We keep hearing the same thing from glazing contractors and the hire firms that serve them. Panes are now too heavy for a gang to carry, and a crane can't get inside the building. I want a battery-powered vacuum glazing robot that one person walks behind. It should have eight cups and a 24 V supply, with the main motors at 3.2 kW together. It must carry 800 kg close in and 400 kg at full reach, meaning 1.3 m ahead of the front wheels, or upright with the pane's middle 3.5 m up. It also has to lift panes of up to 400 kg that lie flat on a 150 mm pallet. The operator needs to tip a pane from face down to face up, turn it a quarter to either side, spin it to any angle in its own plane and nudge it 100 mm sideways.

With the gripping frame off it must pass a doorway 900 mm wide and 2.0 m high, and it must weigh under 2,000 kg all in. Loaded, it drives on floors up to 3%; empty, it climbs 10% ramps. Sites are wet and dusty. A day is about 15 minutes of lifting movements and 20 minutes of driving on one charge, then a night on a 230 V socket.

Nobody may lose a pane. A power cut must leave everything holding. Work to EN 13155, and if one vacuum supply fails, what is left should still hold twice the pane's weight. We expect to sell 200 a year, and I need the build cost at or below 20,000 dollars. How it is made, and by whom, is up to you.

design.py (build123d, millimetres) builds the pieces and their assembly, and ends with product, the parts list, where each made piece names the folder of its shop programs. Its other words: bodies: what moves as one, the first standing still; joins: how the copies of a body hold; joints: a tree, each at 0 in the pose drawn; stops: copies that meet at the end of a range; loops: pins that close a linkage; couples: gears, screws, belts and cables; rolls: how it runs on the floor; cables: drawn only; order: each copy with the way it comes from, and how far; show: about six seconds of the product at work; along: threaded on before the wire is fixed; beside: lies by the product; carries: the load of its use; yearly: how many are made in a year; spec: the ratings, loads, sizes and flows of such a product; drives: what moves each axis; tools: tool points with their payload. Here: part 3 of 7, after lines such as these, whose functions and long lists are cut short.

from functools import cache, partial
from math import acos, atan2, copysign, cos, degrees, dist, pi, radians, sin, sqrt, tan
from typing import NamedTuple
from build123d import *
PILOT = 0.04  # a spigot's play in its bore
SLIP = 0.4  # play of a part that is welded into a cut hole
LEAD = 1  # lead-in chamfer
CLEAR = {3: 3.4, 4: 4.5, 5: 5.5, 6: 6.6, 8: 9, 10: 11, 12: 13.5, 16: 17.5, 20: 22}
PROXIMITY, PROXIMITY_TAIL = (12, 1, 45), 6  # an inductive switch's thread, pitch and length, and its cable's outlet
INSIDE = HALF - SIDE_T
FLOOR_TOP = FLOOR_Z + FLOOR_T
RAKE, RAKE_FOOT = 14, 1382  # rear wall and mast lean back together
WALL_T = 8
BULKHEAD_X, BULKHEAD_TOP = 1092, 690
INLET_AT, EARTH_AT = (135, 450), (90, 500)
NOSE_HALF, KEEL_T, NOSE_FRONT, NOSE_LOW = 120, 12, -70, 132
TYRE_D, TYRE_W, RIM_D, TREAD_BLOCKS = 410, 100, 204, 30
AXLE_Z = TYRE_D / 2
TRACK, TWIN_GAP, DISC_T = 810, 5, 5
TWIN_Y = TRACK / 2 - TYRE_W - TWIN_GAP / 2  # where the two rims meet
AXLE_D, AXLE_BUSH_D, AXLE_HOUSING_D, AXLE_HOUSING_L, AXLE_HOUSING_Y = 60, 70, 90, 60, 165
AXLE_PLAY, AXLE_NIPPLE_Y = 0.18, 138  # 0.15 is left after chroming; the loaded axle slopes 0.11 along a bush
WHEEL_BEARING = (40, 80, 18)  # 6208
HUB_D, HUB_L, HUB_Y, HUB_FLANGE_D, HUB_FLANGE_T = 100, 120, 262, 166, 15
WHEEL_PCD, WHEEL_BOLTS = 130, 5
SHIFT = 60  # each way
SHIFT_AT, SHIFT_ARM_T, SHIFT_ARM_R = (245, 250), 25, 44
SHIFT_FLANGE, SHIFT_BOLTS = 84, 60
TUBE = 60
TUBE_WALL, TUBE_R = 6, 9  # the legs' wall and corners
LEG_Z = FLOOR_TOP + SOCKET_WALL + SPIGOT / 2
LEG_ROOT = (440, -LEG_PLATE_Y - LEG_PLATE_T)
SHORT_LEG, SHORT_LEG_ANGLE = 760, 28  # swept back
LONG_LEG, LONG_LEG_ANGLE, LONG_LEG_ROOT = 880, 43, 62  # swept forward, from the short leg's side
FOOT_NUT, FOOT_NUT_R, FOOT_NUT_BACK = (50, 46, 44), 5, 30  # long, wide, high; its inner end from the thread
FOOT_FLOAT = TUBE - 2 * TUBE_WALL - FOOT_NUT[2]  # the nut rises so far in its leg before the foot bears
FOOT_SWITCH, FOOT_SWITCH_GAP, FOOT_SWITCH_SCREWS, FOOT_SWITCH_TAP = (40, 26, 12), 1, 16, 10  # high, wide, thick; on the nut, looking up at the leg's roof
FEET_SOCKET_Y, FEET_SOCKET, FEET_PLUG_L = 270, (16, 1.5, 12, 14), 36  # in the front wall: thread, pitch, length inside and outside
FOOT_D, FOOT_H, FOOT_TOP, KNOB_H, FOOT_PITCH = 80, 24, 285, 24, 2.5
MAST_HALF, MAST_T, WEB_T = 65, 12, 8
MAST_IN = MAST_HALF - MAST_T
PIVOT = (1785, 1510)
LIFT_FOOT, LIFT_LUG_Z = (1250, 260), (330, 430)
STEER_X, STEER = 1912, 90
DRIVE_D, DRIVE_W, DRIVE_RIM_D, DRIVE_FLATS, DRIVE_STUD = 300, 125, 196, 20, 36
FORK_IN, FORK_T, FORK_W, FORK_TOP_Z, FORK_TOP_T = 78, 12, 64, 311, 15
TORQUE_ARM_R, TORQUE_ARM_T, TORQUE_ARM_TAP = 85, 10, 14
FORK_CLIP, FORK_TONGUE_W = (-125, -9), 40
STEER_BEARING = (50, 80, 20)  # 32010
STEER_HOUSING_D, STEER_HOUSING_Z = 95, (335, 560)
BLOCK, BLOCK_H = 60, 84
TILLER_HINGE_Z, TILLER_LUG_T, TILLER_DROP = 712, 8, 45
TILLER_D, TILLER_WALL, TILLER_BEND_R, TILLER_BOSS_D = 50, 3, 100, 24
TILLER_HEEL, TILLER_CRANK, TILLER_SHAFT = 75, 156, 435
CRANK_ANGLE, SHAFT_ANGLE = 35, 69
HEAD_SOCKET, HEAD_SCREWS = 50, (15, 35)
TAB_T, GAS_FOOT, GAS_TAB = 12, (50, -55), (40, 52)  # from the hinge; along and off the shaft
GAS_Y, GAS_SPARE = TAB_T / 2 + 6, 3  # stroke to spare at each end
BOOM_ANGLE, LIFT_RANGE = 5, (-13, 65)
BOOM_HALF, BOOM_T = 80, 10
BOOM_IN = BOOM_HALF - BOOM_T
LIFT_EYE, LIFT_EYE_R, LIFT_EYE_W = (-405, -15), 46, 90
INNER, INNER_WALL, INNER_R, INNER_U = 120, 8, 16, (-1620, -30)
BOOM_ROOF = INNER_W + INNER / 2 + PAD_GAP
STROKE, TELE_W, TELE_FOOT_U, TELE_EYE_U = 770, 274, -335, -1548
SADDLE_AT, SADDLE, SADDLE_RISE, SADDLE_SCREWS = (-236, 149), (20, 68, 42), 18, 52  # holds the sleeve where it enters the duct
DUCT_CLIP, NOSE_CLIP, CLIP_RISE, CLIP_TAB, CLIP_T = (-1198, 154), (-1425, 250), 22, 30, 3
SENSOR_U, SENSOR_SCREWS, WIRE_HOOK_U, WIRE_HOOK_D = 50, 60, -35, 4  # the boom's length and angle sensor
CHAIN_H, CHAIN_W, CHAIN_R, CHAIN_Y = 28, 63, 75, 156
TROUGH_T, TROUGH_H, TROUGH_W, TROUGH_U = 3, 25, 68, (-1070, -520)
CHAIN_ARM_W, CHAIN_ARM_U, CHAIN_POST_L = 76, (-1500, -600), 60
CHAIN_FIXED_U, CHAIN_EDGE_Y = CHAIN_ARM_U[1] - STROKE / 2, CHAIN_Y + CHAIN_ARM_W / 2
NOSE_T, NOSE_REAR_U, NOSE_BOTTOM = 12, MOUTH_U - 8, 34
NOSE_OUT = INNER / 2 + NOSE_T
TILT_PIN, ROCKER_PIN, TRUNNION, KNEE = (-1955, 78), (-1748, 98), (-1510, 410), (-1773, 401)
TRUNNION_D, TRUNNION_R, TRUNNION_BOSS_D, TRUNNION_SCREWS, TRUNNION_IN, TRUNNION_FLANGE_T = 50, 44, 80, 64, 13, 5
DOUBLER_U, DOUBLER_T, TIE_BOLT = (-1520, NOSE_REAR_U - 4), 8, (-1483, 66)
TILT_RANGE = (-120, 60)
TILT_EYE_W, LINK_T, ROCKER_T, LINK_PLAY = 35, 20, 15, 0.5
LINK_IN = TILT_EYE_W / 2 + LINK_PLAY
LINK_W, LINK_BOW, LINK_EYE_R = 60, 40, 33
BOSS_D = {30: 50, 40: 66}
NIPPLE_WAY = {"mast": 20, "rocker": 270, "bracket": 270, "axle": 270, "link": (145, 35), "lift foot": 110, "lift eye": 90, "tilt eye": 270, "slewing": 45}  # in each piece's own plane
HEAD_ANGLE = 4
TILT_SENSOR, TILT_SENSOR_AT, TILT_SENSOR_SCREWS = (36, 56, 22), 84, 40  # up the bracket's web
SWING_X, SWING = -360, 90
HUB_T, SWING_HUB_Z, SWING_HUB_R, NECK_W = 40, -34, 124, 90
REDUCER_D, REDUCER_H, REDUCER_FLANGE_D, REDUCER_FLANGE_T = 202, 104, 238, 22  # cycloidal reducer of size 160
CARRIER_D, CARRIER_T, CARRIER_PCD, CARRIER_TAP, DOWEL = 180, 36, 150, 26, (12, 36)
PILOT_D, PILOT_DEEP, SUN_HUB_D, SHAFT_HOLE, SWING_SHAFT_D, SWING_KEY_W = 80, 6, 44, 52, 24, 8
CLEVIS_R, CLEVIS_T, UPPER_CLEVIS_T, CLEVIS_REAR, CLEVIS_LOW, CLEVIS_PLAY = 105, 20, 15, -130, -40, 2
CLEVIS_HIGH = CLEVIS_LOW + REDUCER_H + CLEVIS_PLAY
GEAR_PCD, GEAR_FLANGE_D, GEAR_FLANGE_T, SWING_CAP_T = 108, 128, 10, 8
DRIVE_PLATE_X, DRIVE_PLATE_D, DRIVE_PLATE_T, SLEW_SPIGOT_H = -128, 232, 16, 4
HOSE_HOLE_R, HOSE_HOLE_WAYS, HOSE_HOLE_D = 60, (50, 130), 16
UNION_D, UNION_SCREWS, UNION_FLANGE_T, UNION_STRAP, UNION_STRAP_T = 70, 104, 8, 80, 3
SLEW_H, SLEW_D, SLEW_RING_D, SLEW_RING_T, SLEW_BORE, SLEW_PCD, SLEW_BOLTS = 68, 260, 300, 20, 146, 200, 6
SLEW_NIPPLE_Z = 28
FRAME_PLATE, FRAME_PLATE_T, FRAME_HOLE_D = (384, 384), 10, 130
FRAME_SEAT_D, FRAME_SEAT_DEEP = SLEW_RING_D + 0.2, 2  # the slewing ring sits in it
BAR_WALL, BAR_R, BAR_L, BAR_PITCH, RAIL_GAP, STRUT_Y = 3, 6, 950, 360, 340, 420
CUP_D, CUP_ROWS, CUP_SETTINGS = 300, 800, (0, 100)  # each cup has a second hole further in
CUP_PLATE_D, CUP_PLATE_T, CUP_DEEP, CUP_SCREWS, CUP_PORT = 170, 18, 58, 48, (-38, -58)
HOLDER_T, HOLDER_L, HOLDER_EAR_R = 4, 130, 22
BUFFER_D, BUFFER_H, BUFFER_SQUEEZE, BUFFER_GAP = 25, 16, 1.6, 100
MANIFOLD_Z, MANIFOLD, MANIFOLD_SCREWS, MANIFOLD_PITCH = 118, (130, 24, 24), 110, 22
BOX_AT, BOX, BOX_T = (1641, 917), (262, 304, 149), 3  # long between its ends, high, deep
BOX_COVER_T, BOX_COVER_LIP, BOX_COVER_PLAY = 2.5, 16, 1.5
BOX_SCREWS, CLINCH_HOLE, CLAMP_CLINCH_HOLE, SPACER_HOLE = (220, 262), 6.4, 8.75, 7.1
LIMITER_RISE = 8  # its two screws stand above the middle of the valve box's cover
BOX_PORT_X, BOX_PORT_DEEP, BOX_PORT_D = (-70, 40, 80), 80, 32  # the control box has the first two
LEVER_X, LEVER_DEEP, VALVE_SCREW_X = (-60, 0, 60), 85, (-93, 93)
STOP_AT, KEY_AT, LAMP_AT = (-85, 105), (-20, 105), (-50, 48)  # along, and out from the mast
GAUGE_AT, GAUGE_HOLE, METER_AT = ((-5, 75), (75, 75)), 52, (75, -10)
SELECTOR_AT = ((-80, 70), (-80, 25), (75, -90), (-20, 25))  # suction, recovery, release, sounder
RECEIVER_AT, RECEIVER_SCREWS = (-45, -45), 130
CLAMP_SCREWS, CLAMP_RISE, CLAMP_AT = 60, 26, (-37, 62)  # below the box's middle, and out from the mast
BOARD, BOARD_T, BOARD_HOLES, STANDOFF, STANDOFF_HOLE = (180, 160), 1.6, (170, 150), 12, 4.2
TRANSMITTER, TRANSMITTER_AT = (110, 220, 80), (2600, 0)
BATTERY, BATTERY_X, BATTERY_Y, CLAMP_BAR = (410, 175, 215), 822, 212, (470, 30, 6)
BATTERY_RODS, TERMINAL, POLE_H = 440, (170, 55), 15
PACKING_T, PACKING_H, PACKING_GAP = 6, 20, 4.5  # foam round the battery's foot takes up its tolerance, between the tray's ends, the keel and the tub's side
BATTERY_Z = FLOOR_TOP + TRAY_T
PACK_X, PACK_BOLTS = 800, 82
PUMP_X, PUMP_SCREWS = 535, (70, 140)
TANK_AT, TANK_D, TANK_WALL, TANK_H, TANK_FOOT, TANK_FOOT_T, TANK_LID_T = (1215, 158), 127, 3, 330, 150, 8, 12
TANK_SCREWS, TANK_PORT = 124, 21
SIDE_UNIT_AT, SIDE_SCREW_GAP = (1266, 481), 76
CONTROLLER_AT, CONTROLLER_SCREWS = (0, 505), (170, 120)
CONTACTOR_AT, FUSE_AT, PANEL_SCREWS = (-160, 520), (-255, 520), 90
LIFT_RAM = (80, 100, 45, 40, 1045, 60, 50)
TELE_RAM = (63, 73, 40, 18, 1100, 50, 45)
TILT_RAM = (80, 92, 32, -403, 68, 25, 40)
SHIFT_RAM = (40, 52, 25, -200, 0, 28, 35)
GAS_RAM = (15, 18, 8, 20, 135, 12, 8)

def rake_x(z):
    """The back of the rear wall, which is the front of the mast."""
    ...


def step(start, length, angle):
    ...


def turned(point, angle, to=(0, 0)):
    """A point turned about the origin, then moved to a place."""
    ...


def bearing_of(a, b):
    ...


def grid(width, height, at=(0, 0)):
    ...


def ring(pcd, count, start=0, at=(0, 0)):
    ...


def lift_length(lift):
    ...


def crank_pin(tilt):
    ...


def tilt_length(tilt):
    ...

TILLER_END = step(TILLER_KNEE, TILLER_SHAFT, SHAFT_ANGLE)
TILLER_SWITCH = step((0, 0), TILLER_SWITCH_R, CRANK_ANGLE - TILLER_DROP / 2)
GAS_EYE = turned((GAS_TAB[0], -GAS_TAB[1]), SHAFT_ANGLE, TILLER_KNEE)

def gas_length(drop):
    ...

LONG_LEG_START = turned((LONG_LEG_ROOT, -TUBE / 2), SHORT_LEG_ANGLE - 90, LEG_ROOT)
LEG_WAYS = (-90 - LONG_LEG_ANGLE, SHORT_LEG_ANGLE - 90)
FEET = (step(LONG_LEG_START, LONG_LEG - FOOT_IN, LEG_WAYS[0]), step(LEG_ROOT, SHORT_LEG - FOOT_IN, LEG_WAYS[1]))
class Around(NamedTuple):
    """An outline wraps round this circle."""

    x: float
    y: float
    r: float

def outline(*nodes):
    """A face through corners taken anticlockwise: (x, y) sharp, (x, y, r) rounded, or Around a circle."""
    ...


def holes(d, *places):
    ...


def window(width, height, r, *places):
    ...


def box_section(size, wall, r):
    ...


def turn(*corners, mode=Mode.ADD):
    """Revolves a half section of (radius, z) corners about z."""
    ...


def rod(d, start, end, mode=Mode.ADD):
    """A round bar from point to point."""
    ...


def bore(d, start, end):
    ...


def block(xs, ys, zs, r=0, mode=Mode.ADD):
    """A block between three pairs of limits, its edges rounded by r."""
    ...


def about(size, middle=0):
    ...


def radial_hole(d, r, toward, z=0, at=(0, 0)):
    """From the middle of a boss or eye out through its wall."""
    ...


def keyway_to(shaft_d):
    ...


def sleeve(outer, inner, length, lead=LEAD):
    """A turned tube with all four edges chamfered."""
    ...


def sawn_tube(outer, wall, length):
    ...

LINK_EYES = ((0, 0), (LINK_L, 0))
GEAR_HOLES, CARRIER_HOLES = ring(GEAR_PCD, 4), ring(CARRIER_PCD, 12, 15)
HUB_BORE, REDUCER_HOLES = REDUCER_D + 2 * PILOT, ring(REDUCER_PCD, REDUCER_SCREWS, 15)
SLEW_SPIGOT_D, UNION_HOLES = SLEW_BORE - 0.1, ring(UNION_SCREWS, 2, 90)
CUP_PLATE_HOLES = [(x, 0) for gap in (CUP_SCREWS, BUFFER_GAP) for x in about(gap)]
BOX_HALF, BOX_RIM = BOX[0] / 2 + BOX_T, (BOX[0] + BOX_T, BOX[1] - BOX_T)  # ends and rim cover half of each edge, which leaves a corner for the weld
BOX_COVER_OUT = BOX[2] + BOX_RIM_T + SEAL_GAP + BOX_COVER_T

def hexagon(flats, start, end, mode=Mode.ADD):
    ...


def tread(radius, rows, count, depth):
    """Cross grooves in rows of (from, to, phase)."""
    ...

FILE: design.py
def make_front_rim():
    r, lip = RIM_D / 2, TWIN_GAP / 2 + TYRE_W - 10
    with BuildPart() as part:
        turn((HUB_D / 2 + 0.2, 0), (r, 0, 10), (r, lip), (r + 8, lip + 3), (r + 7, lip + 7), (r - 5, lip + 3), (r - 5, DISC_T, 5), (HUB_D / 2 + 0.2, DISC_T))
        for x, y in ring(WHEEL_PCD, WHEEL_BOLTS, 90):
            bore(CLEAR[12], (x, y, 0), (x, y, DISC_T))
    return part.part


def make_drive_tyre():
    r, w = DRIVE_D / 2, DRIVE_W / 2
    with BuildPart() as part:
        turn((DRIVE_RIM_D / 2, 6 - w), (r - 28, -w, 30), (r, 14 - w, 22), (r, w - 14, 22), (r - 28, w, 30), (DRIVE_RIM_D / 2, w - 6))
        tread(r, [(-w, -26, 0), (-20, 20, 0.5), (26, w, 0)], 24, 6)
    return part.part


def make_drive_rim():
    """The turning shell of the hub drive."""
    r, w = DRIVE_RIM_D / 2, DRIVE_W / 2
    half = [(r, w - 6), (r + 4, w - 2), (r - 8, w - 2), (r - 14, w - 8), (52, w - 8), (44, w + 4), (20.05, w + 4), (20.05, w - 14), (r - 14, w - 14)]
    with BuildPart() as part:
        turn(*half, *[(x, -z) for x, z in reversed(half)])
    return part.part


def make_drive_motor():
    """Motor, brake and gear carrier on the standing axle, with a torque arm inside each leg of the fork."""
    drum, end = DRIVE_W / 2 - 14.3, FORK_IN + FORK_T + DRIVE_STUD
    half = [(DRIVE_RIM_D / 2 - 15, drum), (20, drum), (20, FORK_IN), (12, FORK_IN), (12, end), (0, end)]
    with BuildPart() as part:
        turn(*[(x, -z) for x, z in reversed(half)], *half)
        for zs in ((FORK_IN, end), (-end, -FORK_IN)):
            for xs in ((DRIVE_FLATS / 2, 20), (-20, -DRIVE_FLATS / 2)):
                block(xs, (-20, 20), zs, mode=Mode.SUBTRACT)
        for s in (-1, 1):
            extrude(Plane.XY.offset(s * FORK_IN) * outline(Around(0, 0, 30), Around(0, TORQUE_ARM_R, 14)), TORQUE_ARM_T, dir=(0, 0, -s))
            rod(26, (0, TORQUE_ARM_R, s * FORK_IN), (0, TORQUE_ARM_R, s * (FORK_IN - TORQUE_ARM_TAP)))
            bore(12, (0, TORQUE_ARM_R, s * FORK_IN), (0, TORQUE_ARM_R, s * (FORK_IN - TORQUE_ARM_TAP)))
    return part.part


def make_screw_foot():
    with BuildPart() as part:
        turn((0, 0), (FOOT_D / 2, 0), (FOOT_D / 2, 10, 3), (18, FOOT_H - 6), (14, FOOT_H), (10, FOOT_H), (10, FOOT_TOP - 6), (0, FOOT_TOP - 6))
    return part.part


def make_foot_knob():
    with BuildPart() as part:
        turn((10, 0), (15, 0), (16, 6), (27, 9, 3), (26, KNOB_H - 4, 5), (12, KNOB_H), (0, KNOB_H), (0, KNOB_H - 6), (10, KNOB_H - 6))
    return part.part

# ---- Cylinders: along x from the barrel's pin, their pins along z
LIFT_LENGTHS = tuple(lift_length(a) for a in LIFT_RANGE)
TELE_LENGTHS = (TELE_FOOT_U - TELE_EYE_U, TELE_FOOT_U - TELE_EYE_U + STROKE)
TILT_LENGTHS = tuple(tilt_length(a) for a in reversed(TILT_RANGE))
SHIFT_REACH = NOSE_HALF - SHIFT_ARM_T / 2
SHIFT_LENGTHS = (SHIFT_REACH - SHIFT, SHIFT_REACH + SHIFT)
GAS_LENGTHS = (gas_length(TILLER_DROP), gas_length(0))
GAS_STROKE = (GAS_LENGTHS[0] - GAS_SPARE, GAS_LENGTHS[1] + GAS_SPARE)
LIFT_PORTS, TELE_PORTS = ((350, 95, 0), (390, 95, 0)), ((230, -48, 0), (1040, -48, 0))
LOWERING_VALVE, NEEDLE_L = (700, 64, -46), 16  # the mouth and length of its M12 spindle
TILT_PORTS, SHIFT_PORTS = ((-385, -58, 0), (-55, -66, 0)), ((-180, 38, 0), (-26, 38, 0))
G_QUARTER, PORT_TAP, ELBOW = 13.16, 12, (22, 16)  # an elbow's spout: how far out, and how high
LIFT_FOOT_D, LIFT_EYE_D, TILT_EYE_D = 90, 80, 60


def barrel(ram):
    rod(ram[1], (ram[3], 0, 0), (ram[4], 0, 0))


def bore_barrel(ram, lengths):
    inside, _, rod_d, _, end, gland, piston = ram
    bore(inside, (end - gland - piston - lengths[1] + lengths[0], 0, 0), (end - gland, 0, 0))
    bore(rod_d + 0.1, (end - gland, 0, 0), (end, 0, 0))


def piston_rod(ram, lengths, start):
    """Back from the rod's eye."""
    inside, _, rod_d, _, end, gland, piston = ram
    reach = lengths[1] - end + gland
    rod(rod_d, (-start, 0, 0), (-reach, 0, 0))
    rod(inside - 0.1, (-reach, 0, 0), (-reach - piston, 0, 0))


def eye(outer, inner, width, nipple=None):
    rod(outer, (0, 0, -width / 2), (0, 0, width / 2))
    bore(inner, (0, 0, -width), (0, 0, width))
    if nipple:
        radial_hole(6, outer / 2, NIPPLE_WAY[nipple])


def ports(places, d=22):
    for x, y, z in places:  # the ports' bosses
        rod(d, (x, 0, z), (x, y, z))


def make_lift_barrel():
    with BuildPart() as part:
        barrel(LIFT_RAM)
        rod(LIFT_RAM[1] + 4, (LIFT_RAM[4] - 24, 0, 0), (LIFT_RAM[4], 0, 0))
        block((325, 415), (40, 85), (-28, 28), 3)  # counterbalance valve
        ports(LIFT_PORTS)
        rod(16, (410, 70, 0), (985, 70, 0))
        block((970, 1000), (44, 82), (-13, 13), 4)
        x, y, z = LOWERING_VALVE  # a needle valve that leads the full side's oil past the counterbalance valve into the rod side's line
        rod(10, (410, 56, -20), (x, 56, -20))
        block(about(36, x), (44, 84), (z, 10), 3)
        bore(12, (x, y, z), (x, y, z + NEEDLE_L))
        eye(LIFT_FOOT_D, 40, 2 * MAST_IN - 1, "lift foot")
        bore_barrel(LIFT_RAM, LIFT_LENGTHS)
    return part.part


def make_lowering_knob():
    x, y, z = LOWERING_VALVE
    with BuildPart() as part:
        rod(12, (x, y, z + NEEDLE_L), (x, y, z - 12))
        rod(34, (x, y, z - 12), (x, y, z - 28))
    return part.part


def make_lift_rod():
    with BuildPart() as part:
        piston_rod(LIFT_RAM, LIFT_LENGTHS, 70)
    return part.part


def make_lift_eye():
    with BuildPart() as part:
        rod(56, (-25, 0, 0), (-70, 0, 0))
        eye(LIFT_EYE_D, 40, LIFT_EYE_W, "lift eye")
    return part.part


def make_telescope_barrel():
    with BuildPart() as part:
        barrel(TELE_RAM)
        ports(TELE_PORTS[:1])
        x, y, z = TELE_PORTS[0]
        bore(G_QUARTER, (x, y, z), (x, y + PORT_TAP, z))
        block((TELE_PORTS[1][0], TELE_PORTS[1][0] + 32), (-60, -33), about(26), 3)  # the rod side's port, over the gland
        eye(54, 30, 2 * BOOM_IN - 1)
        bore_barrel(TELE_RAM, TELE_LENGTHS)
    return part.part


def make_telescope_rod():
    with BuildPart() as part:
        piston_rod(TELE_RAM, TELE_LENGTHS, 17)
        eye(50, 30, INNER - 1)
    return part.part


def make_tilt_barrel():
    """A pipe leads from the second port over the trunnion block to the gland, ahead of the piston at full stroke."""
    cap, gland, (port, top, _) = TILT_RAM[3], TILT_RAM[4] - TILT_RAM[5], TILT_PORTS[1]
    with BuildPart() as part:
        barrel(TILT_RAM)
        rod(26, (cap - 5, 0, 0), (cap, 0, 0))
        for y, z in ring(66, 4, 45):  # the end cap's screws
            rod(13, (cap - 5, y, z), (cap, y, z))
        block((-34, 34), (-52, 52), about(INNER - 1), 6)
        ports(TILT_PORTS[:1])
        for x in (port, gland + 5):
            block(about(24, x), (top, -42), about(24), 2)
        rod(12, (port, top + 7, 0), (gland, top + 7, 0))
        for x, y, z in TILT_PORTS:
            bore(G_QUARTER, (x, y, z), (x, y + PORT_TAP, z))
        for s in (-1, 1):
            bore(TRUNNION_D, (0, 0, s * (INNER / 2 - TRUNNION_IN - 0.5)), (0, 0, s * INNER))
        bore_barrel(TILT_RAM, TILT_LENGTHS)
    return part.part


def make_port_elbow():
    with BuildPart() as part:
        turn((0, -10), (G_QUARTER / 2, -10), (G_QUARTER / 2, 0), (8, 0), (8, ELBOW[1] + 8, 4), (0, ELBOW[1] + 8))
        hexagon(19, 0, 7)
        rod(13, (0, 0, ELBOW[1]), (ELBOW[0], 0, ELBOW[1]))
    return part.part


def make_tilt_rod():
    with BuildPart() as part:
        piston_rod(TILT_RAM, TILT_LENGTHS, 34)
        block((-40, 0), (-20, 20), about(TILT_EYE_W))
        eye(TILT_EYE_D, 30, TILT_EYE_W, "tilt eye")
    return part.part


def make_shift_barrel():
    with BuildPart() as part:
        barrel(SHIFT_RAM)
        block((-14, 0), about(SHIFT_FLANGE), about(SHIFT_FLANGE))
        ports(SHIFT_PORTS, 20)
        for y, z in grid(SHIFT_BOLTS, SHIFT_BOLTS):
            bore(CLEAR[10], (-14, y, z), (0, y, z))
        bore_barrel(SHIFT_RAM, SHIFT_LENGTHS)
    return part.part


SHIFT_STUD = SHIFT_ARM_T + 22


def make_shift_rod():
    with BuildPart() as part:
        piston_rod(SHIFT_RAM, SHIFT_LENGTHS, 0)
        rod(16, (0, 0, 0), (SHIFT_STUD, 0, 0))
    return part.part


def make_gas_spring_barrel():
    with BuildPart() as part:
        barrel(GAS_RAM)
        rod(8, (6, 0, 0), (GAS_RAM[3], 0, 0))
        eye(18, 8, 11)
        bore_barrel(GAS_RAM, GAS_STROKE)
    return part.part


def make_gas_spring_rod():
    with BuildPart() as part:
        piston_rod(GAS_RAM, GAS_STROKE, 6)
        eye(18, 8, 11)
    return part.part


# ---- Head drives
SWING_MOTOR_AT, SWING_PLUG, SLEW_WORM, SLEW_PLUG_Y = (58, 56), (58, 56, -124), (-152, 16), -225


def make_swing_motor():
    """Its spigot passes through the clevis plate into the reducer's carrier."""
    spigot, top = (PILOT_D - PILOT) / 2, CLEVIS_T + PILOT_DEEP
    with BuildPart() as part:
        turn((0, -GEAR_FLANGE_T), (GEAR_FLANGE_D / 2, -GEAR_FLANGE_T), (GEAR_FLANGE_D / 2, 0), (spigot, 0), (spigot, top - LEAD), (spigot - LEAD, top), (0, top))
        block(about(88), about(88), (-82, -4), 5)
        turn((0, -190), (30, -190), (38, -182), (38, -80), (0, -80))
        bore(SWING_SHAFT_D + 0.1, (0, 0, top), (0, 0, -12))
        bore(60.1, (0, 0, -11.95), (0, 0, -30.05))
        for x, y in GEAR_HOLES:
            bore(CLEAR[8], (x, y, 0), (x, y, -GEAR_FLANGE_T))
    return part.part


def make_swing_end_switch():
    """Geared to the motor's output, with a cam for each end of the swing and an absolute angle sensor for the limiter."""
    with BuildPart() as part:
        rod(66, (*SWING_MOTOR_AT, -20), SWING_PLUG)
        rod(70, (*SWING_MOTOR_AT, SWING_PLUG[2] + 10), SWING_PLUG)
        add(make_swing_motor(), mode=Mode.SUBTRACT)
    return part.part


SUN_T, SUN_HUB_L = REDUCER_H - 2 * CARRIER_T - 0.1, REDUCER_H - 2 * PILOT_DEEP - 8


def make_swing_output():
    """The gear motor's shaft, with its key."""
    end = CLEVIS_T + REDUCER_H / 2
    with BuildPart() as part:
        rod(60, (0, 0, -30), (0, 0, -12))
        rod(SWING_SHAFT_D - 0.02, (0, 0, -12), (0, 0, end))
        block((0, keyway_to(SWING_SHAFT_D) - 0.3), about(SWING_KEY_W - 0.02), (end - SUN_HUB_L / 2, end))
    return part.part


def make_swing_sun():
    """The reducer's input gear."""
    with BuildPart() as part:
        for d, length in ((CARRIER_D, SUN_T), (SUN_HUB_D, SUN_HUB_L)):
            with BuildSketch():
                Circle(d / 2)
                holes(SWING_SHAFT_D, (0, 0))
                Rectangle(keyway_to(SWING_SHAFT_D), SWING_KEY_W, align=(Align.MIN, Align.CENTER), mode=Mode.SUBTRACT)
            extrude(amount=length / 2, both=True)
    return part.part


def make_swing_hold_flange():
    seat = PILOT_D / 2
    with BuildPart() as part:
        add(sleeve(CARRIER_D, SHAFT_HOLE, CARRIER_T))
        add(Pos(0, 0, CARRIER_T / 4) * sawn_tube(CARRIER_D + 10, 6, CARRIER_T / 2))
        turn((0, 0), (seat + LEAD, 0), (seat, LEAD), (seat, PILOT_DEEP + 3), (0, PILOT_DEEP + 3), mode=Mode.SUBTRACT)
    return part.part


def make_swing_carrier():
    """Its lower face, which takes the screws and dowels."""
    with BuildPart() as part:
        add(make_swing_hold_flange())
        for x, y in CARRIER_HOLES:
            bore(12, (x, y, 0), (x, y, CARRIER_TAP))
    return part.part


def make_swing_ring():
    seat = SWING_HUB_Z + HUB_T
    with BuildPart() as part:
        add(Pos(0, 0, CLEVIS_LOW + 3) * sleeve(REDUCER_D, CARRIER_D + 0.1, REDUCER_H - 6))
        add(Pos(0, 0, seat) * sawn_tube(REDUCER_FLANGE_D, 20, REDUCER_FLANGE_T))
        for z in about(REDUCER_H - CARRIER_T, CLEVIS_LOW + REDUCER_H / 2):
            bore(CARRIER_D + 10.04, *[(0, 0, end) for end in about(CARRIER_T / 2 + 0.04, z)])
        for x, y in REDUCER_HOLES:
            bore(CLEAR[10], (x, y, seat), (x, y, seat + REDUCER_FLANGE_T))
    return part.part


SLEW_TAP, SLEW_NIPPLE = 18, [(*step((0, 0), SLEW_D / 2 - deep, NIPPLE_WAY["slewing"]), SLEW_NIPPLE_Z) for deep in (0, 10)]


def make_slewing_housing():
    top, (x, z) = SLEW_H - SLEW_RING_T - 0.3, SLEW_WORM
    with BuildPart() as part:
        turn((SLEW_BORE / 2, 0), (SLEW_D / 2 - 8, 0), (SLEW_D / 2, 8), (SLEW_D / 2, top), (SLEW_BORE / 2 + 10, top), (SLEW_BORE / 2 + 10, 10), (SLEW_BORE / 2, 10))
        rod(60, (x, -85, z), (x, 85, z))
        bore(6, *SLEW_NIPPLE)
        for px, py in ring(SLEW_PCD, SLEW_BOLTS, 90):
            bore(12, (px, py, 0), (px, py, SLEW_TAP + 4))
    return part.part


def make_slewing_motor():
    x, z = SLEW_WORM
    with BuildPart() as part:
        rod(58, (x, -85, z), (x, -130, z))
        rod(62, (x, -130, z), (x, SLEW_PLUG_Y, z))
    return part.part


def make_slewing_ring():
    r, under = SLEW_BORE / 2, SLEW_H - SLEW_RING_T
    with BuildPart() as part:
        turn((r, 10.1), (r + 9.95, 10.1), (r + 9.95, under), (SLEW_RING_D / 2 - 3, under), (SLEW_RING_D / 2, under + 3), (SLEW_RING_D / 2, SLEW_H), (r, SLEW_H))
        for x, y in ring(SLEW_PCD, SLEW_BOLTS):
            bore(12, (x, y, SLEW_H), (x, y, SLEW_H - SLEW_TAP))
    return part.part


FRAME_FACE_Z = SLEW_H - FRAME_SEAT_DEEP + FRAME_PLATE_T
UNION_INLET, UNION_OUTLET, UNION_Z = (30, 32), (UNION_D / 2 + 6, FRAME_FACE_Z + MANIFOLD[2] / 2), (44, 110)  # the ports' radius and height, and the body's ends


def make_union_shaft():
    """The standing half of the two-passage rotary union in the slewing drive's bore."""
    with BuildPart() as part:
        with BuildSketch(Plane.XY.offset(SLEW_SPIGOT_H)):
            SlotOverall(UNION_SCREWS + 20, 50, rotation=90)
            holes(CLEAR[8], *UNION_HOLES)
        extrude(amount=UNION_FLANGE_T)
        turn((0, SLEW_SPIGOT_H), (24, SLEW_SPIGOT_H), (24, UNION_Z[0] - 0.1), (18, UNION_Z[0] - 0.1), (18, UNION_Z[1] - 14), (22, UNION_Z[1] - 14), (22, UNION_Z[1] - 6), (0, UNION_Z[1] - 6))
        for way in HOSE_HOLE_WAYS:
            rod(14, (0, 0, UNION_INLET[1]), (*step((0, 0), UNION_INLET[0], way), UNION_INLET[1]))
    return part.part


def make_union_body():
    """A thin strap turns it with the frame."""
    r, (low, high) = UNION_D / 2, UNION_Z
    with BuildPart() as part:
        rod(UNION_D, (0, 0, low), (0, 0, high))
        rod(14, *[(0, y, UNION_OUTLET[1]) for y in about(2 * UNION_OUTLET[0])])
        block((r - 5, UNION_STRAP + 8), about(20), (FRAME_FACE_Z, FRAME_FACE_Z + UNION_STRAP_T))
        bore(CLEAR[6], (UNION_STRAP, 0, low), (UNION_STRAP, 0, high))
        bore(36.06, (0, 0, low), (0, 0, high - 14))
        bore(44.2, (0, 0, high - 14.1), (0, 0, high - 5.9))
    return part.part


# ---- Cups: z = 0 is the back of the plate
CUP_TAP, VALVE_L, VALVE_SPOUT = 14, 66, (18, 12)
CUP_BEAD = [(CUP_PLATE_D / 2 - back, z) for back, z in ((5, -11), (5, -15), (0, -15), (0, -CUP_PLATE_T))]  # the pad's lip in the plate's rim


def make_cup_pad():
    r, plate = CUP_D / 2, CUP_PLATE_D / 2
    with BuildPart() as part:
        turn((0, -38), (r - 34, -38, 12), (r - 6, -CUP_DEEP), (r, 2 - CUP_DEEP), (r - 6, -38, 30), (r - 24, -17, 16), (plate, -11), *CUP_BEAD, (0, -CUP_PLATE_T))
        bore(7, (*CUP_PORT, 0), (*CUP_PORT, -CUP_DEEP))
    return part.part


def make_cup_plate():
    r = CUP_PLATE_D / 2
    with BuildPart() as part:
        turn((0, -CUP_PLATE_T), *reversed(CUP_BEAD), (r, -11), (r, -6), (r - 6, 0), (0, 0))
        for at in CUP_PLATE_HOLES:
            bore(8, (*at, 0), (*at, -CUP_TAP - 2))
        for x, y in ((-CUP_PORT[0], CUP_PORT[1]), (CUP_PORT[0], -CUP_PORT[1]), (-CUP_PORT[0], -CUP_PORT[1]), (0, 62), (0, -62)):
            bore(24, (x, y, 0), (x, y, -8))  # cast pockets
        bore(G_QUARTER, (*CUP_PORT, 0), (*CUP_PORT, -12))
        bore(7, (*CUP_PORT, 0), (*CUP_PORT, -CUP_PLATE_T))
    return part.part


def make_cup_buffer():
    with BuildPart() as part:
        turn((0, -HOLDER_T - 10), (4, -HOLDER_T - 10), (4, 0), (BUFFER_D / 2, 0), (BUFFER_D / 2, BUFFER_H, 2), (0, BUFFER_H))
    return part.part


def make_cup_valve():
    with BuildPart() as part:
        turn((0, -10), (G_QUARTER / 2, -10), (G_QUARTER / 2, 0), (9, 0), (9, 50), (5, 54), (5, VALVE_L), (0, VALVE_L))
        hexagon(19, 0, 6)
        rod(11, (0, 0, VALVE_SPOUT[1]), (VALVE_SPOUT[0], 0, VALVE_SPOUT[1]))
        bore(7, (0, 0, -10), (0, 0, VALVE_SPOUT[1] + 4))
        bore(7, (0, 0, VALVE_SPOUT[1]), (VALVE_SPOUT[0], 0, VALVE_SPOUT[1]))
    return part.part


def make_valve_knob():
    with BuildPart() as part:
        turn((0, VALVE_L), (8, VALVE_L), (14, VALVE_L + 6, 3), (14, VALVE_L + 20, 6), (0, VALVE_L + 20))
    return part.part


MANIFOLD_OUTLETS = [(k - 1.5) * MANIFOLD_PITCH for k in range(4)]


def make_manifold():
    length, width, height = MANIFOLD
    with BuildPart() as part:
        block(about(length), about(width), (0, height), 1)
        for x in MANIFOLD_OUTLETS:
            rod(14, (x, 0, height - 1), (x, 0, height + 8))
        rod(16, (0, 0, height / 2), (0, -width, height / 2))
        for x in about(MANIFOLD_SCREWS):
            bore(CLEAR[5], (x, 0, 0), (x, 0, height))
    return part.part


def ribbed_plug(wall, r):
    with BuildPart() as part:
        with BuildSketch():
            RectangleRounded(TUBE, TUBE, r)
        extrude(amount=4)
        with BuildSketch():
            box_section(TUBE - 2 * wall, 2, r - wall)
        extrude(amount=-12)
    return part.part


def make_tube_plug():
    return ribbed_plug(BAR_WALL, BAR_R)


def make_leg_cap():
    return ribbed_plug(TUBE_WALL, TUBE_R)


# ---- Tiller head: z along the arm from its end
GRIP_Z, GRIP_Y, SOCKET_HALF, THROTTLE_Z = 120, 200, 31, 165


def make_tiller_head():
    with BuildPart() as part:
        block(about(70), about(2 * SOCKET_HALF), (-HEAD_SOCKET, 30), 8)
        block((-44, 44), (-52, 52), (0, 200), 22)
        for s in (-1, 1):
            with BuildLine() as guard:
                FilletPolyline((0, s * 40, 26), (-12, s * (GRIP_Y - 30), 40), (-20, s * (GRIP_Y + 6), GRIP_Z - 20), (-34, s * (GRIP_Y + 10), GRIP_Z + 55), radius=45)
            with BuildSketch(Plane(guard.wire() @ 0, z_dir=guard.wire() % 0)):
                Circle(13)
            sweep(path=guard.wire())
            rod(34, (-8, s * 40, GRIP_Z), (-18, s * (GRIP_Y + 8), GRIP_Z))
        bore(TILLER_D + SLIP, (0, 0, -HEAD_SOCKET), (0, 0, 0))
        for back in HEAD_SCREWS:
            bore(CLEAR[6], (0, SOCKET_HALF, -back), (0, -SOCKET_HALF, -back))
    return part.part


def make_throttle():
    with BuildPart() as part:
        turn((0, 0), (22, 0), (22, 26, 6), (12, 34), (0, 34))
        block((-42, 42), (-7, 7), (8, 44), 5)
    return part.part


def make_belly_button():
    with BuildPart() as part:
        block((-20, 48), (-44, 44), (180, 224), 16)
        add(make_tiller_head(), mode=Mode.SUBTRACT)
    return part.part


# ---- Hydraulic and vacuum gear
VALVE_H, VALVE_HALF = 110, 105


def make_lever_block():
    """Hangs from z = 0: three spring-centred controllers, which work the pack's valves."""
    with BuildPart() as part:
        block(about(2 * VALVE_HALF), (-35, 35), (-VALVE_H + 40, 0), 3)
        for x in LEVER_X:
            rod(42, (x, 0, -VALVE_H), (x, 0, -60))
            rod(26, (x, 0, 0), (x, 0, BOX_T + 10))
            bore(8, (x, 0, BOX_T + 10), (x, 0, BOX_T - 4))
        for x in VALVE_SCREW_X:
            bore(8, (x, 0, 0), (x, 0, -18))
    return part.part


def make_valve_lever():
    """Its bellows presses on the box's top, round the hole."""
    bellows = [(16, 0), (16, -10), (20, -10), (20, -6), (17, -3), (19, 1), (14, 5), (16, 9), (11, 13), (12, 17)]
    with BuildPart() as part:
        turn((0, -10), (4, -10), (4, 0), *bellows, (5, 26), (5, 52), (9, 58), (10.5, 84, 8), (0, 86))
    return part.part


def make_hose_clamp():
    """One half of a DIN 3015 clamp; the halves meet at z = 0."""
    with BuildPart() as part:
        block(about(CLAMP_SCREWS + 16), (-10, 10), (0, CLAMP_RISE), 2)
        bore(32, (0, -10, 0), (0, 10, 0))
        for x in about(CLAMP_SCREWS):
            bore(CLEAR[6], (x, 0, 0), (x, 0, CLAMP_RISE))
    return part.part


PACK_AXIS, PACK_TOP, PACK_MOTOR_END, PACK_STUD = 110, 250, 265, (235, 22, 188)


def pack_spigot(side):
    """The motor and the tank each sit on a beaded and keyed spigot of the block."""
    with BuildPart() as part:
        rod(90, (side * 45, 0, PACK_AXIS), (side * 66, 0, PACK_AXIS))
        rod(100, (side * 58, 0, PACK_AXIS), (side * 66, 0, PACK_AXIS))
        block(about(16, side * 55), about(12), (PACK_AXIS, PACK_AXIS + 56))
    return part.part


def make_pack_block():
    """Pump body, relief valve and solenoid valves."""
    with BuildPart() as part:
        block((-50, 50), (-70, 70), (0, PACK_TOP - 50), 3)
        block((-40, 40), (-60, 60), (PACK_TOP - 54, PACK_TOP), 3)
        for s in (-1, 1):
            add(pack_spigot(s))
        for y in about(PACK_BOLTS):
            bore(10, (0, y, 0), (0, y, 22))
    return part.part


def make_pack_motor():
    with BuildPart() as part:
        rod(125, (50, 0, PACK_AXIS), (PACK_MOTOR_END, 0, PACK_AXIS))
        for y in (-PACK_STUD[1], PACK_STUD[1]):
            rod(14, (PACK_STUD[0], y, PACK_AXIS), (PACK_STUD[0], y, PACK_STUD[2]))
        add(pack_spigot(1), mode=Mode.SUBTRACT)
    return part.part


def make_pack_tank():
    with BuildPart() as part:
        block((-310, -50), (-100, 100), (4, PACK_TOP + 4), 16)
        rod(50, (-180, 0, PACK_TOP), (-180, 0, PACK_TOP + 28))
        add(pack_spigot(-1), mode=Mode.SUBTRACT)
    return part.part


PUMP_FOOT_T, PUMP_TOP = 5, 125


def make_vacuum_pump():
    with BuildPart() as part:
        block(about(PUMP_SCREWS[0] + 20), about(PUMP_SCREWS[1] + 20), (0, PUMP_FOOT_T))
        rod(76, (0, -58, 41), (0, 20, 41))
        block((-36, 36), (0, 58), (2, PUMP_TOP), 5)
        for x, y in grid(*PUMP_SCREWS):
            bore(CLEAR[6], (x, y, 0), (x, y, PUMP_FOOT_T))
    return part.part


VACUUM_BLOCK_H, TRAP_X, TRAP_SPOUT, SWITCH_X = 70, 22, (28, 48), -20


def make_vacuum_block():
    """The pump draws at its front through the check valve; the cups' air comes in by the trap on top."""
    with BuildPart() as part:
        rod(TANK_PORT, (0, 0, -TANK_LID_T), (0, 0, 0))
        hexagon(27, 0, 12)
        block((-40, 40), (-24, 24), (10, VACUUM_BLOCK_H), 3)
        rod(34, (SWITCH_X, 0, VACUUM_BLOCK_H - 2), (SWITCH_X, 0, VACUUM_BLOCK_H + 30))
        bore(10, (0, 0, -TANK_LID_T), (0, 0, 20))
        bore(G_QUARTER, (TRAP_X, 0, VACUUM_BLOCK_H), (TRAP_X, 0, VACUUM_BLOCK_H - 12))
    return part.part


def make_water_trap():
    with BuildPart() as part:
        turn((0, -10), (G_QUARTER / 2, -10), (G_QUARTER / 2, 0), (16, 0), (16, TRAP_SPOUT[1] + 10, 4), (0, TRAP_SPOUT[1] + 10))
        rod(12, (0, 0, TRAP_SPOUT[1]), (TRAP_SPOUT[0], 0, TRAP_SPOUT[1]))
    return part.part


# ---- Electrical gear
def make_battery():
    length, width, height = BATTERY
    with BuildPart() as part:
        block(about(length), about(width), (0, height), 5)
        for y in (-TERMINAL[1], TERMINAL[1]):  # M8
            rod(22, (TERMINAL[0], y, height - 1), (TERMINAL[0], y, height + POLE_H))
    return part.part


def make_battery_packing():
    with BuildPart() as part:
        with BuildSketch(Plane.XY.offset(PACKING_T)):
            RectangleRounded(BATTERY[0] + 2 * PACKING_T, BATTERY[1] + 2 * PACKING_T, 5 + PACKING_T)
            window(*BATTERY[:2], 5, (0, 0))
        extrude(amount=PACKING_H)
    return part.part


PANEL_FOOT_T = 6


def panel_unit(width, height, depth, screws):
    """A case on a foot plate, screwed to the bulkhead."""
    with BuildPart() as part:
        foot = [max(size, 2 * max(abs(p[k]) for p in screws) + 20) for k, size in enumerate((width, height))]
        block(about(foot[0]), about(foot[1]), (0, PANEL_FOOT_T))
        block(about(width), about(height), (1, depth), 4)
        for x, y in screws:
            bore(CLEAR[6], (x, y, 0), (x, y, PANEL_FOOT_T))
    return part.part


CONTROLLER, CONTACTOR, FUSE = (150, 130, 62), (56, 70, 58), (40, 70, 40)
CHARGER, HEAD_DRIVER, RECEIVER = (190, 130, 64), (140, 100, 45), (150, 90, 45)
LIMITER, BOOM_SENSOR = (236, 70, 30), (90, 56, 90)


def make_traction_controller():
    return panel_unit(*CONTROLLER, grid(*CONTROLLER_SCREWS))


def make_contactor():
    return panel_unit(*CONTACTOR, [(0, y) for y in about(PANEL_SCREWS)])


def make_main_fuse():
    return panel_unit(*FUSE, [(0, y) for y in about(PANEL_SCREWS)])


def cased_unit(size, screw_d, gap):
    """A case with two tapped holes in its back."""
    with BuildPart() as part:
        block(about(size[0]), about(size[1]), (0, size[2]), 4)
        for x in about(gap):
            bore(screw_d, (x, 0, 0), (x, 0, 14))
    return part.part


def make_charger():
    return cased_unit(CHARGER, 6, SIDE_SCREW_GAP)


def make_head_driver():
    return cased_unit(HEAD_DRIVER, 6, SIDE_SCREW_GAP)


def make_radio_receiver():
    return cased_unit(RECEIVER, 5, RECEIVER_SCREWS)


def make_load_limiter():
    return cased_unit(LIMITER, 5, BOX_SCREWS[0])


def make_boom_sensor():
    return cased_unit(BOOM_SENSOR, 6, SENSOR_SCREWS)


def flat_sensor(size, middle, screw_d, gap):
    """A potted block that two screws pass through; its middle lies so far along x from them."""
    with BuildPart() as part:
        block(about(size[0], middle), about(size[1]), (0, size[2]), 1)
        for y in about(gap):
            bore(CLEAR[screw_d], (0, y, 0), (0, y, size[2]))
    return part.part


def make_tilt_sensor():
    return flat_sensor(TILT_SENSOR, 0, 5, TILT_SENSOR_SCREWS)


def make_foot_switch():
    """Its face, toward +x, stands 1 from the leg's roof under load and 5 with the foot free; it switches at 2."""
    return flat_sensor(FOOT_SWITCH, (FOOT_NUT[2] - FOOT_SWITCH[0]) / 2 - FOOT_SWITCH_GAP, 4, FOOT_SWITCH_SCREWS)


def make_proximity_switch():
    """Its face on z = 0, flush with the wall that it is screwed into."""
    r, length = PROXIMITY[0] / 2, PROXIMITY[2]
    with BuildPart() as part:
        turn((0, 0), (r - 0.5, 0), (r, 0.5), (r, length), (4, length), (3, length + PROXIMITY_TAIL), (0, length + PROXIMITY_TAIL))
    return part.part


def make_switch_nut():
    with BuildPart() as part:
        hexagon(17, 0, 4)
        bore(PROXIMITY[0], (0, 0, 0), (0, 0, 4))
    return part.part


def make_feet_socket():
    """IEC 61076-2-101, M12."""
    d, _, inside, outside = FEET_SOCKET
    with BuildPart() as part:
        turn((0, -inside), (d / 2, -inside), (d / 2, 0), (7.5, 0), (7.5, outside), (0, outside))
        hexagon(19, 0, 5)
        bore(12, (0, 0, outside), (0, 0, outside - 10))
    return part.part


def make_feet_plug():
    with BuildPart() as part:
        turn((0, -8), (6, -8), (6, 0), (7.5, 0), (7.5, 12), (5.5, 13), (5.5, 26), (3.5, FEET_PLUG_L), (0, FEET_PLUG_L))
    return part.part


def make_radio_transmitter():
    with BuildPart() as part:
        block(about(TRANSMITTER[0]), about(TRANSMITTER[1]), (0, TRANSMITTER[2]), 12)
    return part.part


def make_transmitter_top():
    """Face plate with two sticks, a stop button, a row of switches and the guard bar."""
    length, width, high = TRANSMITTER
    face, guard = high + 6, width / 2 - 22
    with BuildPart() as part:
        block(about(length - 24), about(width - 24), (high, face), 2)
        for y in about(width / 2):
            rod(34, (5, y, high), (5, y, face + 10))
            rod(12, (5, y, high), (5, y, face + 42))
        rod(28, (5, 0, high), (5, 0, face + 18))
        for y in (-60, -20, 20, 60):
            rod(6, (33, y, high), (33, y, face + 16))
        with BuildLine() as bar:
            FilletPolyline((-32, -guard, high + 2), (-32, -guard, face + 55), (-32, guard, face + 55), (-32, guard, high + 2), radius=22)
        with BuildSketch(Plane(bar.wire() @ 0, z_dir=bar.wire() % 0)):
            Circle(6)
        sweep(path=bar.wire())
    return part.part


PANEL_DEEP, GAUGE_DEEP = 40, 36


def panel_device(*head):
    """A device for a 22.5 hole, M22 x 1 behind its bezel."""
    with BuildPart() as part:
        turn((0, -PANEL_DEEP), (10, -PANEL_DEEP), (10, -18), (11, -18), (11, 0), (15, 0), (15, 6), *head)
    return part.part


def make_stop_button():
    return panel_device((9, 8), (9, 18), (20, 18), (20, 30, 6), (0, 32))


def make_key_switch():
    return panel_device((12, 16), (0, 16))


def make_selector():
    return panel_device((6, 8), (6, 24, 3), (0, 24))


def make_release_button():
    return panel_device((15, 14), (12, 14), (12, 9), (0, 9))


def make_warning_lamp():
    return panel_device((13, 6), (13, 24, 8), (0, 24))


def make_sounder():
    return panel_device((14, 6), (14, 14), (5, 14), (5, 8), (0, 8))


def make_mains_inlet():
    return panel_device((14, 16), (10, 16), (10, 4), (0, 4))


def make_panel_nut():
    return sleeve(30, 22, 7, 0.5)


def make_gauge():
    with BuildPart() as part:
        turn((0, -GAUGE_DEEP), (25.8, -GAUGE_DEEP), (25.8, 0), (30, 0), (29, 7), (24, 7), (24, 5), (0, 5))
    return part.part


def make_gauge_nut():
    return sleeve(62, 51.6, 12, 0.5)


# ---- Places
SIDES = (-1, 1)
UP, DOWN, LEFT, RIGHT, AHEAD, BACK = (0, 0, 1), (0, 0, -1), (0, -1, 0), (0, 1, 0), (-1, 0, 0), (1, 0, 0)


def flat(y):
    """A plate drawn in side view, from y toward the left."""
    return Pos(0, y, 0) * Rot(90, 0, 0)


def pair(inner, t):
    """Such a plate on the left and on the right."""
    return [flat(-inner), flat(inner + t)]


def between(a, b):
    return Pos(*a) * Rot(0, 0, bearing_of(a, b))


def outward(side, y, at):
    """At a point of the side view, y from the middle, with z pointing out on that side."""
    return Pos(at[0], side * y, at[1]) * Rot(-90 * side, 0, 0)


def facing(origin, x, z):
    return Plane(origin, x_dir=x, z_dir=z).location


def sloping(at, angle, side):
    """A plate across the machine that rises from a point of the side view, its thickness to the rear (1) or front (-1)."""
    (c, s) = step((0, 0), 1, angle)
    return facing((at[0], 0, at[1]), (c, 0, s), (side * s, 0, -side * c))


def radial(frame, at, r, angle):
    """At r from a point of the side view, with z pointing away from it."""
    x, z = step(at, r, angle)
    return frame * Pos(x, 0, z) * Rot(0, 90 - angle, 0)

def on_rim(r, angle):
    """At r from the origin in the xy plane, with z pointing away from it."""
    return Rot(0, 0, angle) * Pos(r, 0, 0) * Rot(0, 90, 0)


def across(x):
    """A plate drawn as seen from behind, from x to the rear."""
    return facing((x, 0, 0), RIGHT, BACK)


OVER = Rot(180, 0, 0)
BOOM = Pos(PIVOT[0], 0, PIVOT[1]) * Rot(0, -BOOM_ANGLE, 0)
HEAD = BOOM * Pos(TILT_PIN[0], 0, TILT_PIN[1]) * Rot(0, BOOM_ANGLE - HEAD_ANGLE, 0)
SWIVEL = HEAD * Pos(SWING_X, 0, 0)
SLEW = SWIVEL * facing((DRIVE_PLATE_X - DRIVE_PLATE_T, 0, 0), LEFT, AHEAD)
FRAME = SWIVEL * Pos(DRIVE_PLATE_X - DRIVE_PLATE_T - SLEW_H + FRAME_SEAT_DEEP, 0, 0)
FRAME_FACE = SLEW * Pos(0, 0, FRAME_FACE_Z)
GEAR = SWIVEL * Pos(0, 0, CLEVIS_LOW - CLEVIS_T)
SWING_CAP = SWIVEL * Pos(0, 0, CLEVIS_HIGH + UPPER_CLEVIS_T)
REAR_WALL = Pos(rake_x(FLOOR_TOP), 0, FLOOR_TOP) * Rot(0, RAKE, 0) * across(-WALL_T)
PANEL = facing((BULKHEAD_X, 0, 0), LEFT, AHEAD)
STEM = Pos(STEER_X, 0, 0)
TILLER = Pos(STEER_X, 0, TILLER_HINGE_Z)
TILLER_HEAD = TILLER * Pos(TILLER_END[0], 0, TILLER_END[1]) * Rot(0, 90 - SHAFT_ANGLE, 0)
DRIVE_WHEEL = STEM * flat(0) * Pos(0, DRIVE_D / 2)
GAS_SPRING = TILLER * flat(-GAS_Y) * between(GAS_FOOT, GAS_EYE)
LIFT_CYLINDER = flat(0) * between(LIFT_FOOT, turned(LIFT_EYE, BOOM_ANGLE, PIVOT))
TELE_CYLINDER = BOOM * flat(0) * between((TELE_FOOT_U, TELE_W), (TELE_EYE_U, TELE_W))
TILT_CYLINDER = BOOM * flat(0) * between(TRUNNION, KNEE)
SHIFT_CYLINDER = facing((SHIFT_AT[0], NOSE_HALF, SHIFT_AT[1]), LEFT, AHEAD)
PACK = Pos(PACK_X, 0, FLOOR_TOP)
BOXES = [outward(s, MAST_HALF, BOX_AT) for s in SIDES]
BOX_COVERS = [box * Pos(0, 0, BOX_COVER_OUT) * OVER for box in BOXES]
BOX_FRONTS, BOX_REARS = ([facing((BOX_AT[0] + x - s * BOX_T / 2, s * MAST_HALF, BOX_AT[1]), (0, s, 0), (s, 0, 0)) for s in SIDES] for x in about(BOX_RIM[0]))
BOX_PORTS = [Pos(BOX_AT[0] + x, s * (MAST_HALF + BOX_PORT_DEEP), BOX_AT[1] - BOX[1] / 2) for s, ports in zip(SIDES, (BOX_PORT_X, BOX_PORT_X[:2])) for x in ports]
CLAMPS = [facing((BOX_AT[0] + BOX_HALF + CLAMP_RISE, s * (MAST_HALF + CLAMP_AT[1]), BOX_AT[1] + CLAMP_AT[0]), RIGHT, BACK) for s in SIDES]
VALVE = Pos(BOX_AT[0], -MAST_HALF - LEVER_DEEP, BOX_AT[1] + BOX[1] / 2 - BOX_T)
CONTROLS = [Pos(BOX_AT[0] + x, MAST_HALF + out, BOX_AT[1] + BOX[1] / 2) for x, out in (STOP_AT, KEY_AT, LAMP_AT)]
INLET, EARTH = REAR_WALL * Pos(*INLET_AT, WALL_T), REAR_WALL * Pos(*EARTH_AT) * OVER
HEEL_END = radial(TILLER, (0, 0), TILLER_HEEL, 180 + CRANK_ANGLE)
CLIPS = [BOOM * outward(1, BOOM_HALF, (DUCT_CLIP[0], DUCT_CLIP[1] + CLIP_TAB)), BOOM * outward(-1, NOSE_OUT + DOUBLER_T, (NOSE_CLIP[0], NOSE_CLIP[1] - CLIP_TAB)),
         STEM * Pos(*FORK_CLIP, FORK_TOP_Z) * Rot(0, 180, 0)]
CHAIN_ARM_Z = TROUGH_W + 2 * CHAIN_R
CHAIN_ENDS = [BOOM * Pos(u, CHAIN_Y, w + TROUGH_T) for u, w in ((CHAIN_FIXED_U, TROUGH_W), (CHAIN_ARM_U[1], CHAIN_ARM_Z))]
SENSOR = BOOM * Pos(SENSOR_U, 0, BOOM_ROOF) * OVER
SADDLES = [BOOM * outward(s, BOOM_HALF, SADDLE_AT) for s in SIDES]
BRACKET_WEB = HEAD * sloping((CLEVIS_REAR - 20, CLEVIS_LOW), 90, 1)
INCLINOMETER = BRACKET_WEB * Pos(TILT_SENSOR_AT, 0, WEB_T)
TILLER_PROXIMITY = TILLER * outward(1, BLOCK / 2, TILLER_SWITCH)
LINKS = [BOOM * side * between(crank_pin(0), KNEE) for side in pair(LINK_IN, LINK_T)]
TRUNNIONS = [BOOM * outward(s, NOSE_OUT + NOSE_T, TRUNNION) for s in SIDES]
ELBOWS = [*[TILT_CYLINDER * facing(at, DOWN, LEFT) for at in TILT_PORTS], TELE_CYLINDER * facing(TELE_PORTS[0], BACK, LEFT)]
SELECTORS = [BOX_COVERS[1] * Pos(*at) * OVER for at in SELECTOR_AT]
LIMITER_AT = BOX_COVERS[0] * Pos(0, -LIMITER_RISE, BOX_COVER_T)
GAUGES = [BOX_COVERS[1] * Pos(*at) * OVER for at in (*GAUGE_AT, METER_AT)]
RADIO = BOX_COVERS[1] * Pos(*RECEIVER_AT) * OVER
CARD = BOXES[1] * Pos(0, 0, STANDOFF)
SIDE_UNITS = [outward(s, INSIDE, SIDE_UNIT_AT) * OVER for s in SIDES]
TANKS = [Pos(TANK_AT[0], s * TANK_AT[1], FLOOR_TOP) for s in SIDES]
TANK_TOP = TANK_FOOT_T + TANK_H + TANK_LID_T
BATTERIES = [Pos(BATTERY_X, s * BATTERY_Y, BATTERY_Z) for s in SIDES]
HUBS = [Pos(0, 0, AXLE_Z) * Rot(0, 0, 90 - 90 * s) * Rot(-90, 0, 0) for s in SIDES]
WHEELS = [hub * Pos(0, 0, TWIN_Y) * Rot(0, a, 0) for hub in HUBS for a in (180, 0)]
NIPPLES = [
    *[radial(frame, at, BOSS_D[d] / 2, NIPPLE_WAY[name]) for name, frame, at, d in (("mast", Pos(), PIVOT, 40), ("rocker", BOOM, ROCKER_PIN, 30), ("bracket", HEAD, (0, 0), 40))],
    *[hub * Pos(0, 0, AXLE_NIPPLE_Y) * on_rim(AXLE_HOUSING_D / 2, NIPPLE_WAY["axle"]) for hub in HUBS],
    *[link * Pos(*at, LINK_T / 2) * on_rim(LINK_EYE_R, toward) for link in LINKS for at, toward in zip(LINK_EYES, NIPPLE_WAY["link"])],
    *[at * Pos(0, 0, TRUNNION_FLANGE_T) for at in TRUNNIONS],
    LIFT_CYLINDER * on_rim(LIFT_FOOT_D / 2, NIPPLE_WAY["lift foot"]),
    LIFT_CYLINDER * Pos(lift_length(0), 0) * on_rim(LIFT_EYE_D / 2, NIPPLE_WAY["lift eye"]),
    TILT_CYLINDER * Pos(tilt_length(0), 0) * on_rim(TILT_EYE_D / 2, NIPPLE_WAY["tilt eye"]),
    SLEW * Pos(0, 0, SLEW_NIPPLE_Z) * on_rim(SLEW_D / 2, NIPPLE_WAY["slewing"]),
]
WHEEL_RINGS = [hub * Pos(0, 0, y) for hub in HUBS for y in (HUB_Y, HUB_Y + HUB_L - WHEEL_BEARING[2])]
STEER_RINGS = [STEM * Pos(0, 0, z) for z in (STEER_HOUSING_Z[0], STEER_HOUSING_Z[1] - STEER_BEARING[2])]
OUTRIGGERS = [Pos(0, 0, LEG_Z) * Rot(a, 0, 0) for a in (0, 180)]
SHORT_LEGS = [o * Pos(*LEG_ROOT) * Rot(0, 0, SHORT_LEG_ANGLE - 90) for o in OUTRIGGERS]
LONG_LEGS = [o * Pos(*LONG_LEG_START) * Rot(0, 0, -90 - LONG_LEG_ANGLE) for o in OUTRIGGERS]
LEG_ENDS = [leg_at * Pos(length, 0, 0) for k in (0, 1) for leg_at, length in ((LONG_LEGS[k], LONG_LEG), (SHORT_LEGS[k], SHORT_LEG))]
FOOT_SPOTS = [(x, -s * y) for s in SIDES for x, y in FEET]
FOOT_NUTS = [Pos(x, -s * y, LEG_Z - FOOT_FLOAT / 2) * Rot(0, 0, -s * heading) for s in SIDES for (x, y), heading in zip(FEET, LEG_WAYS)]
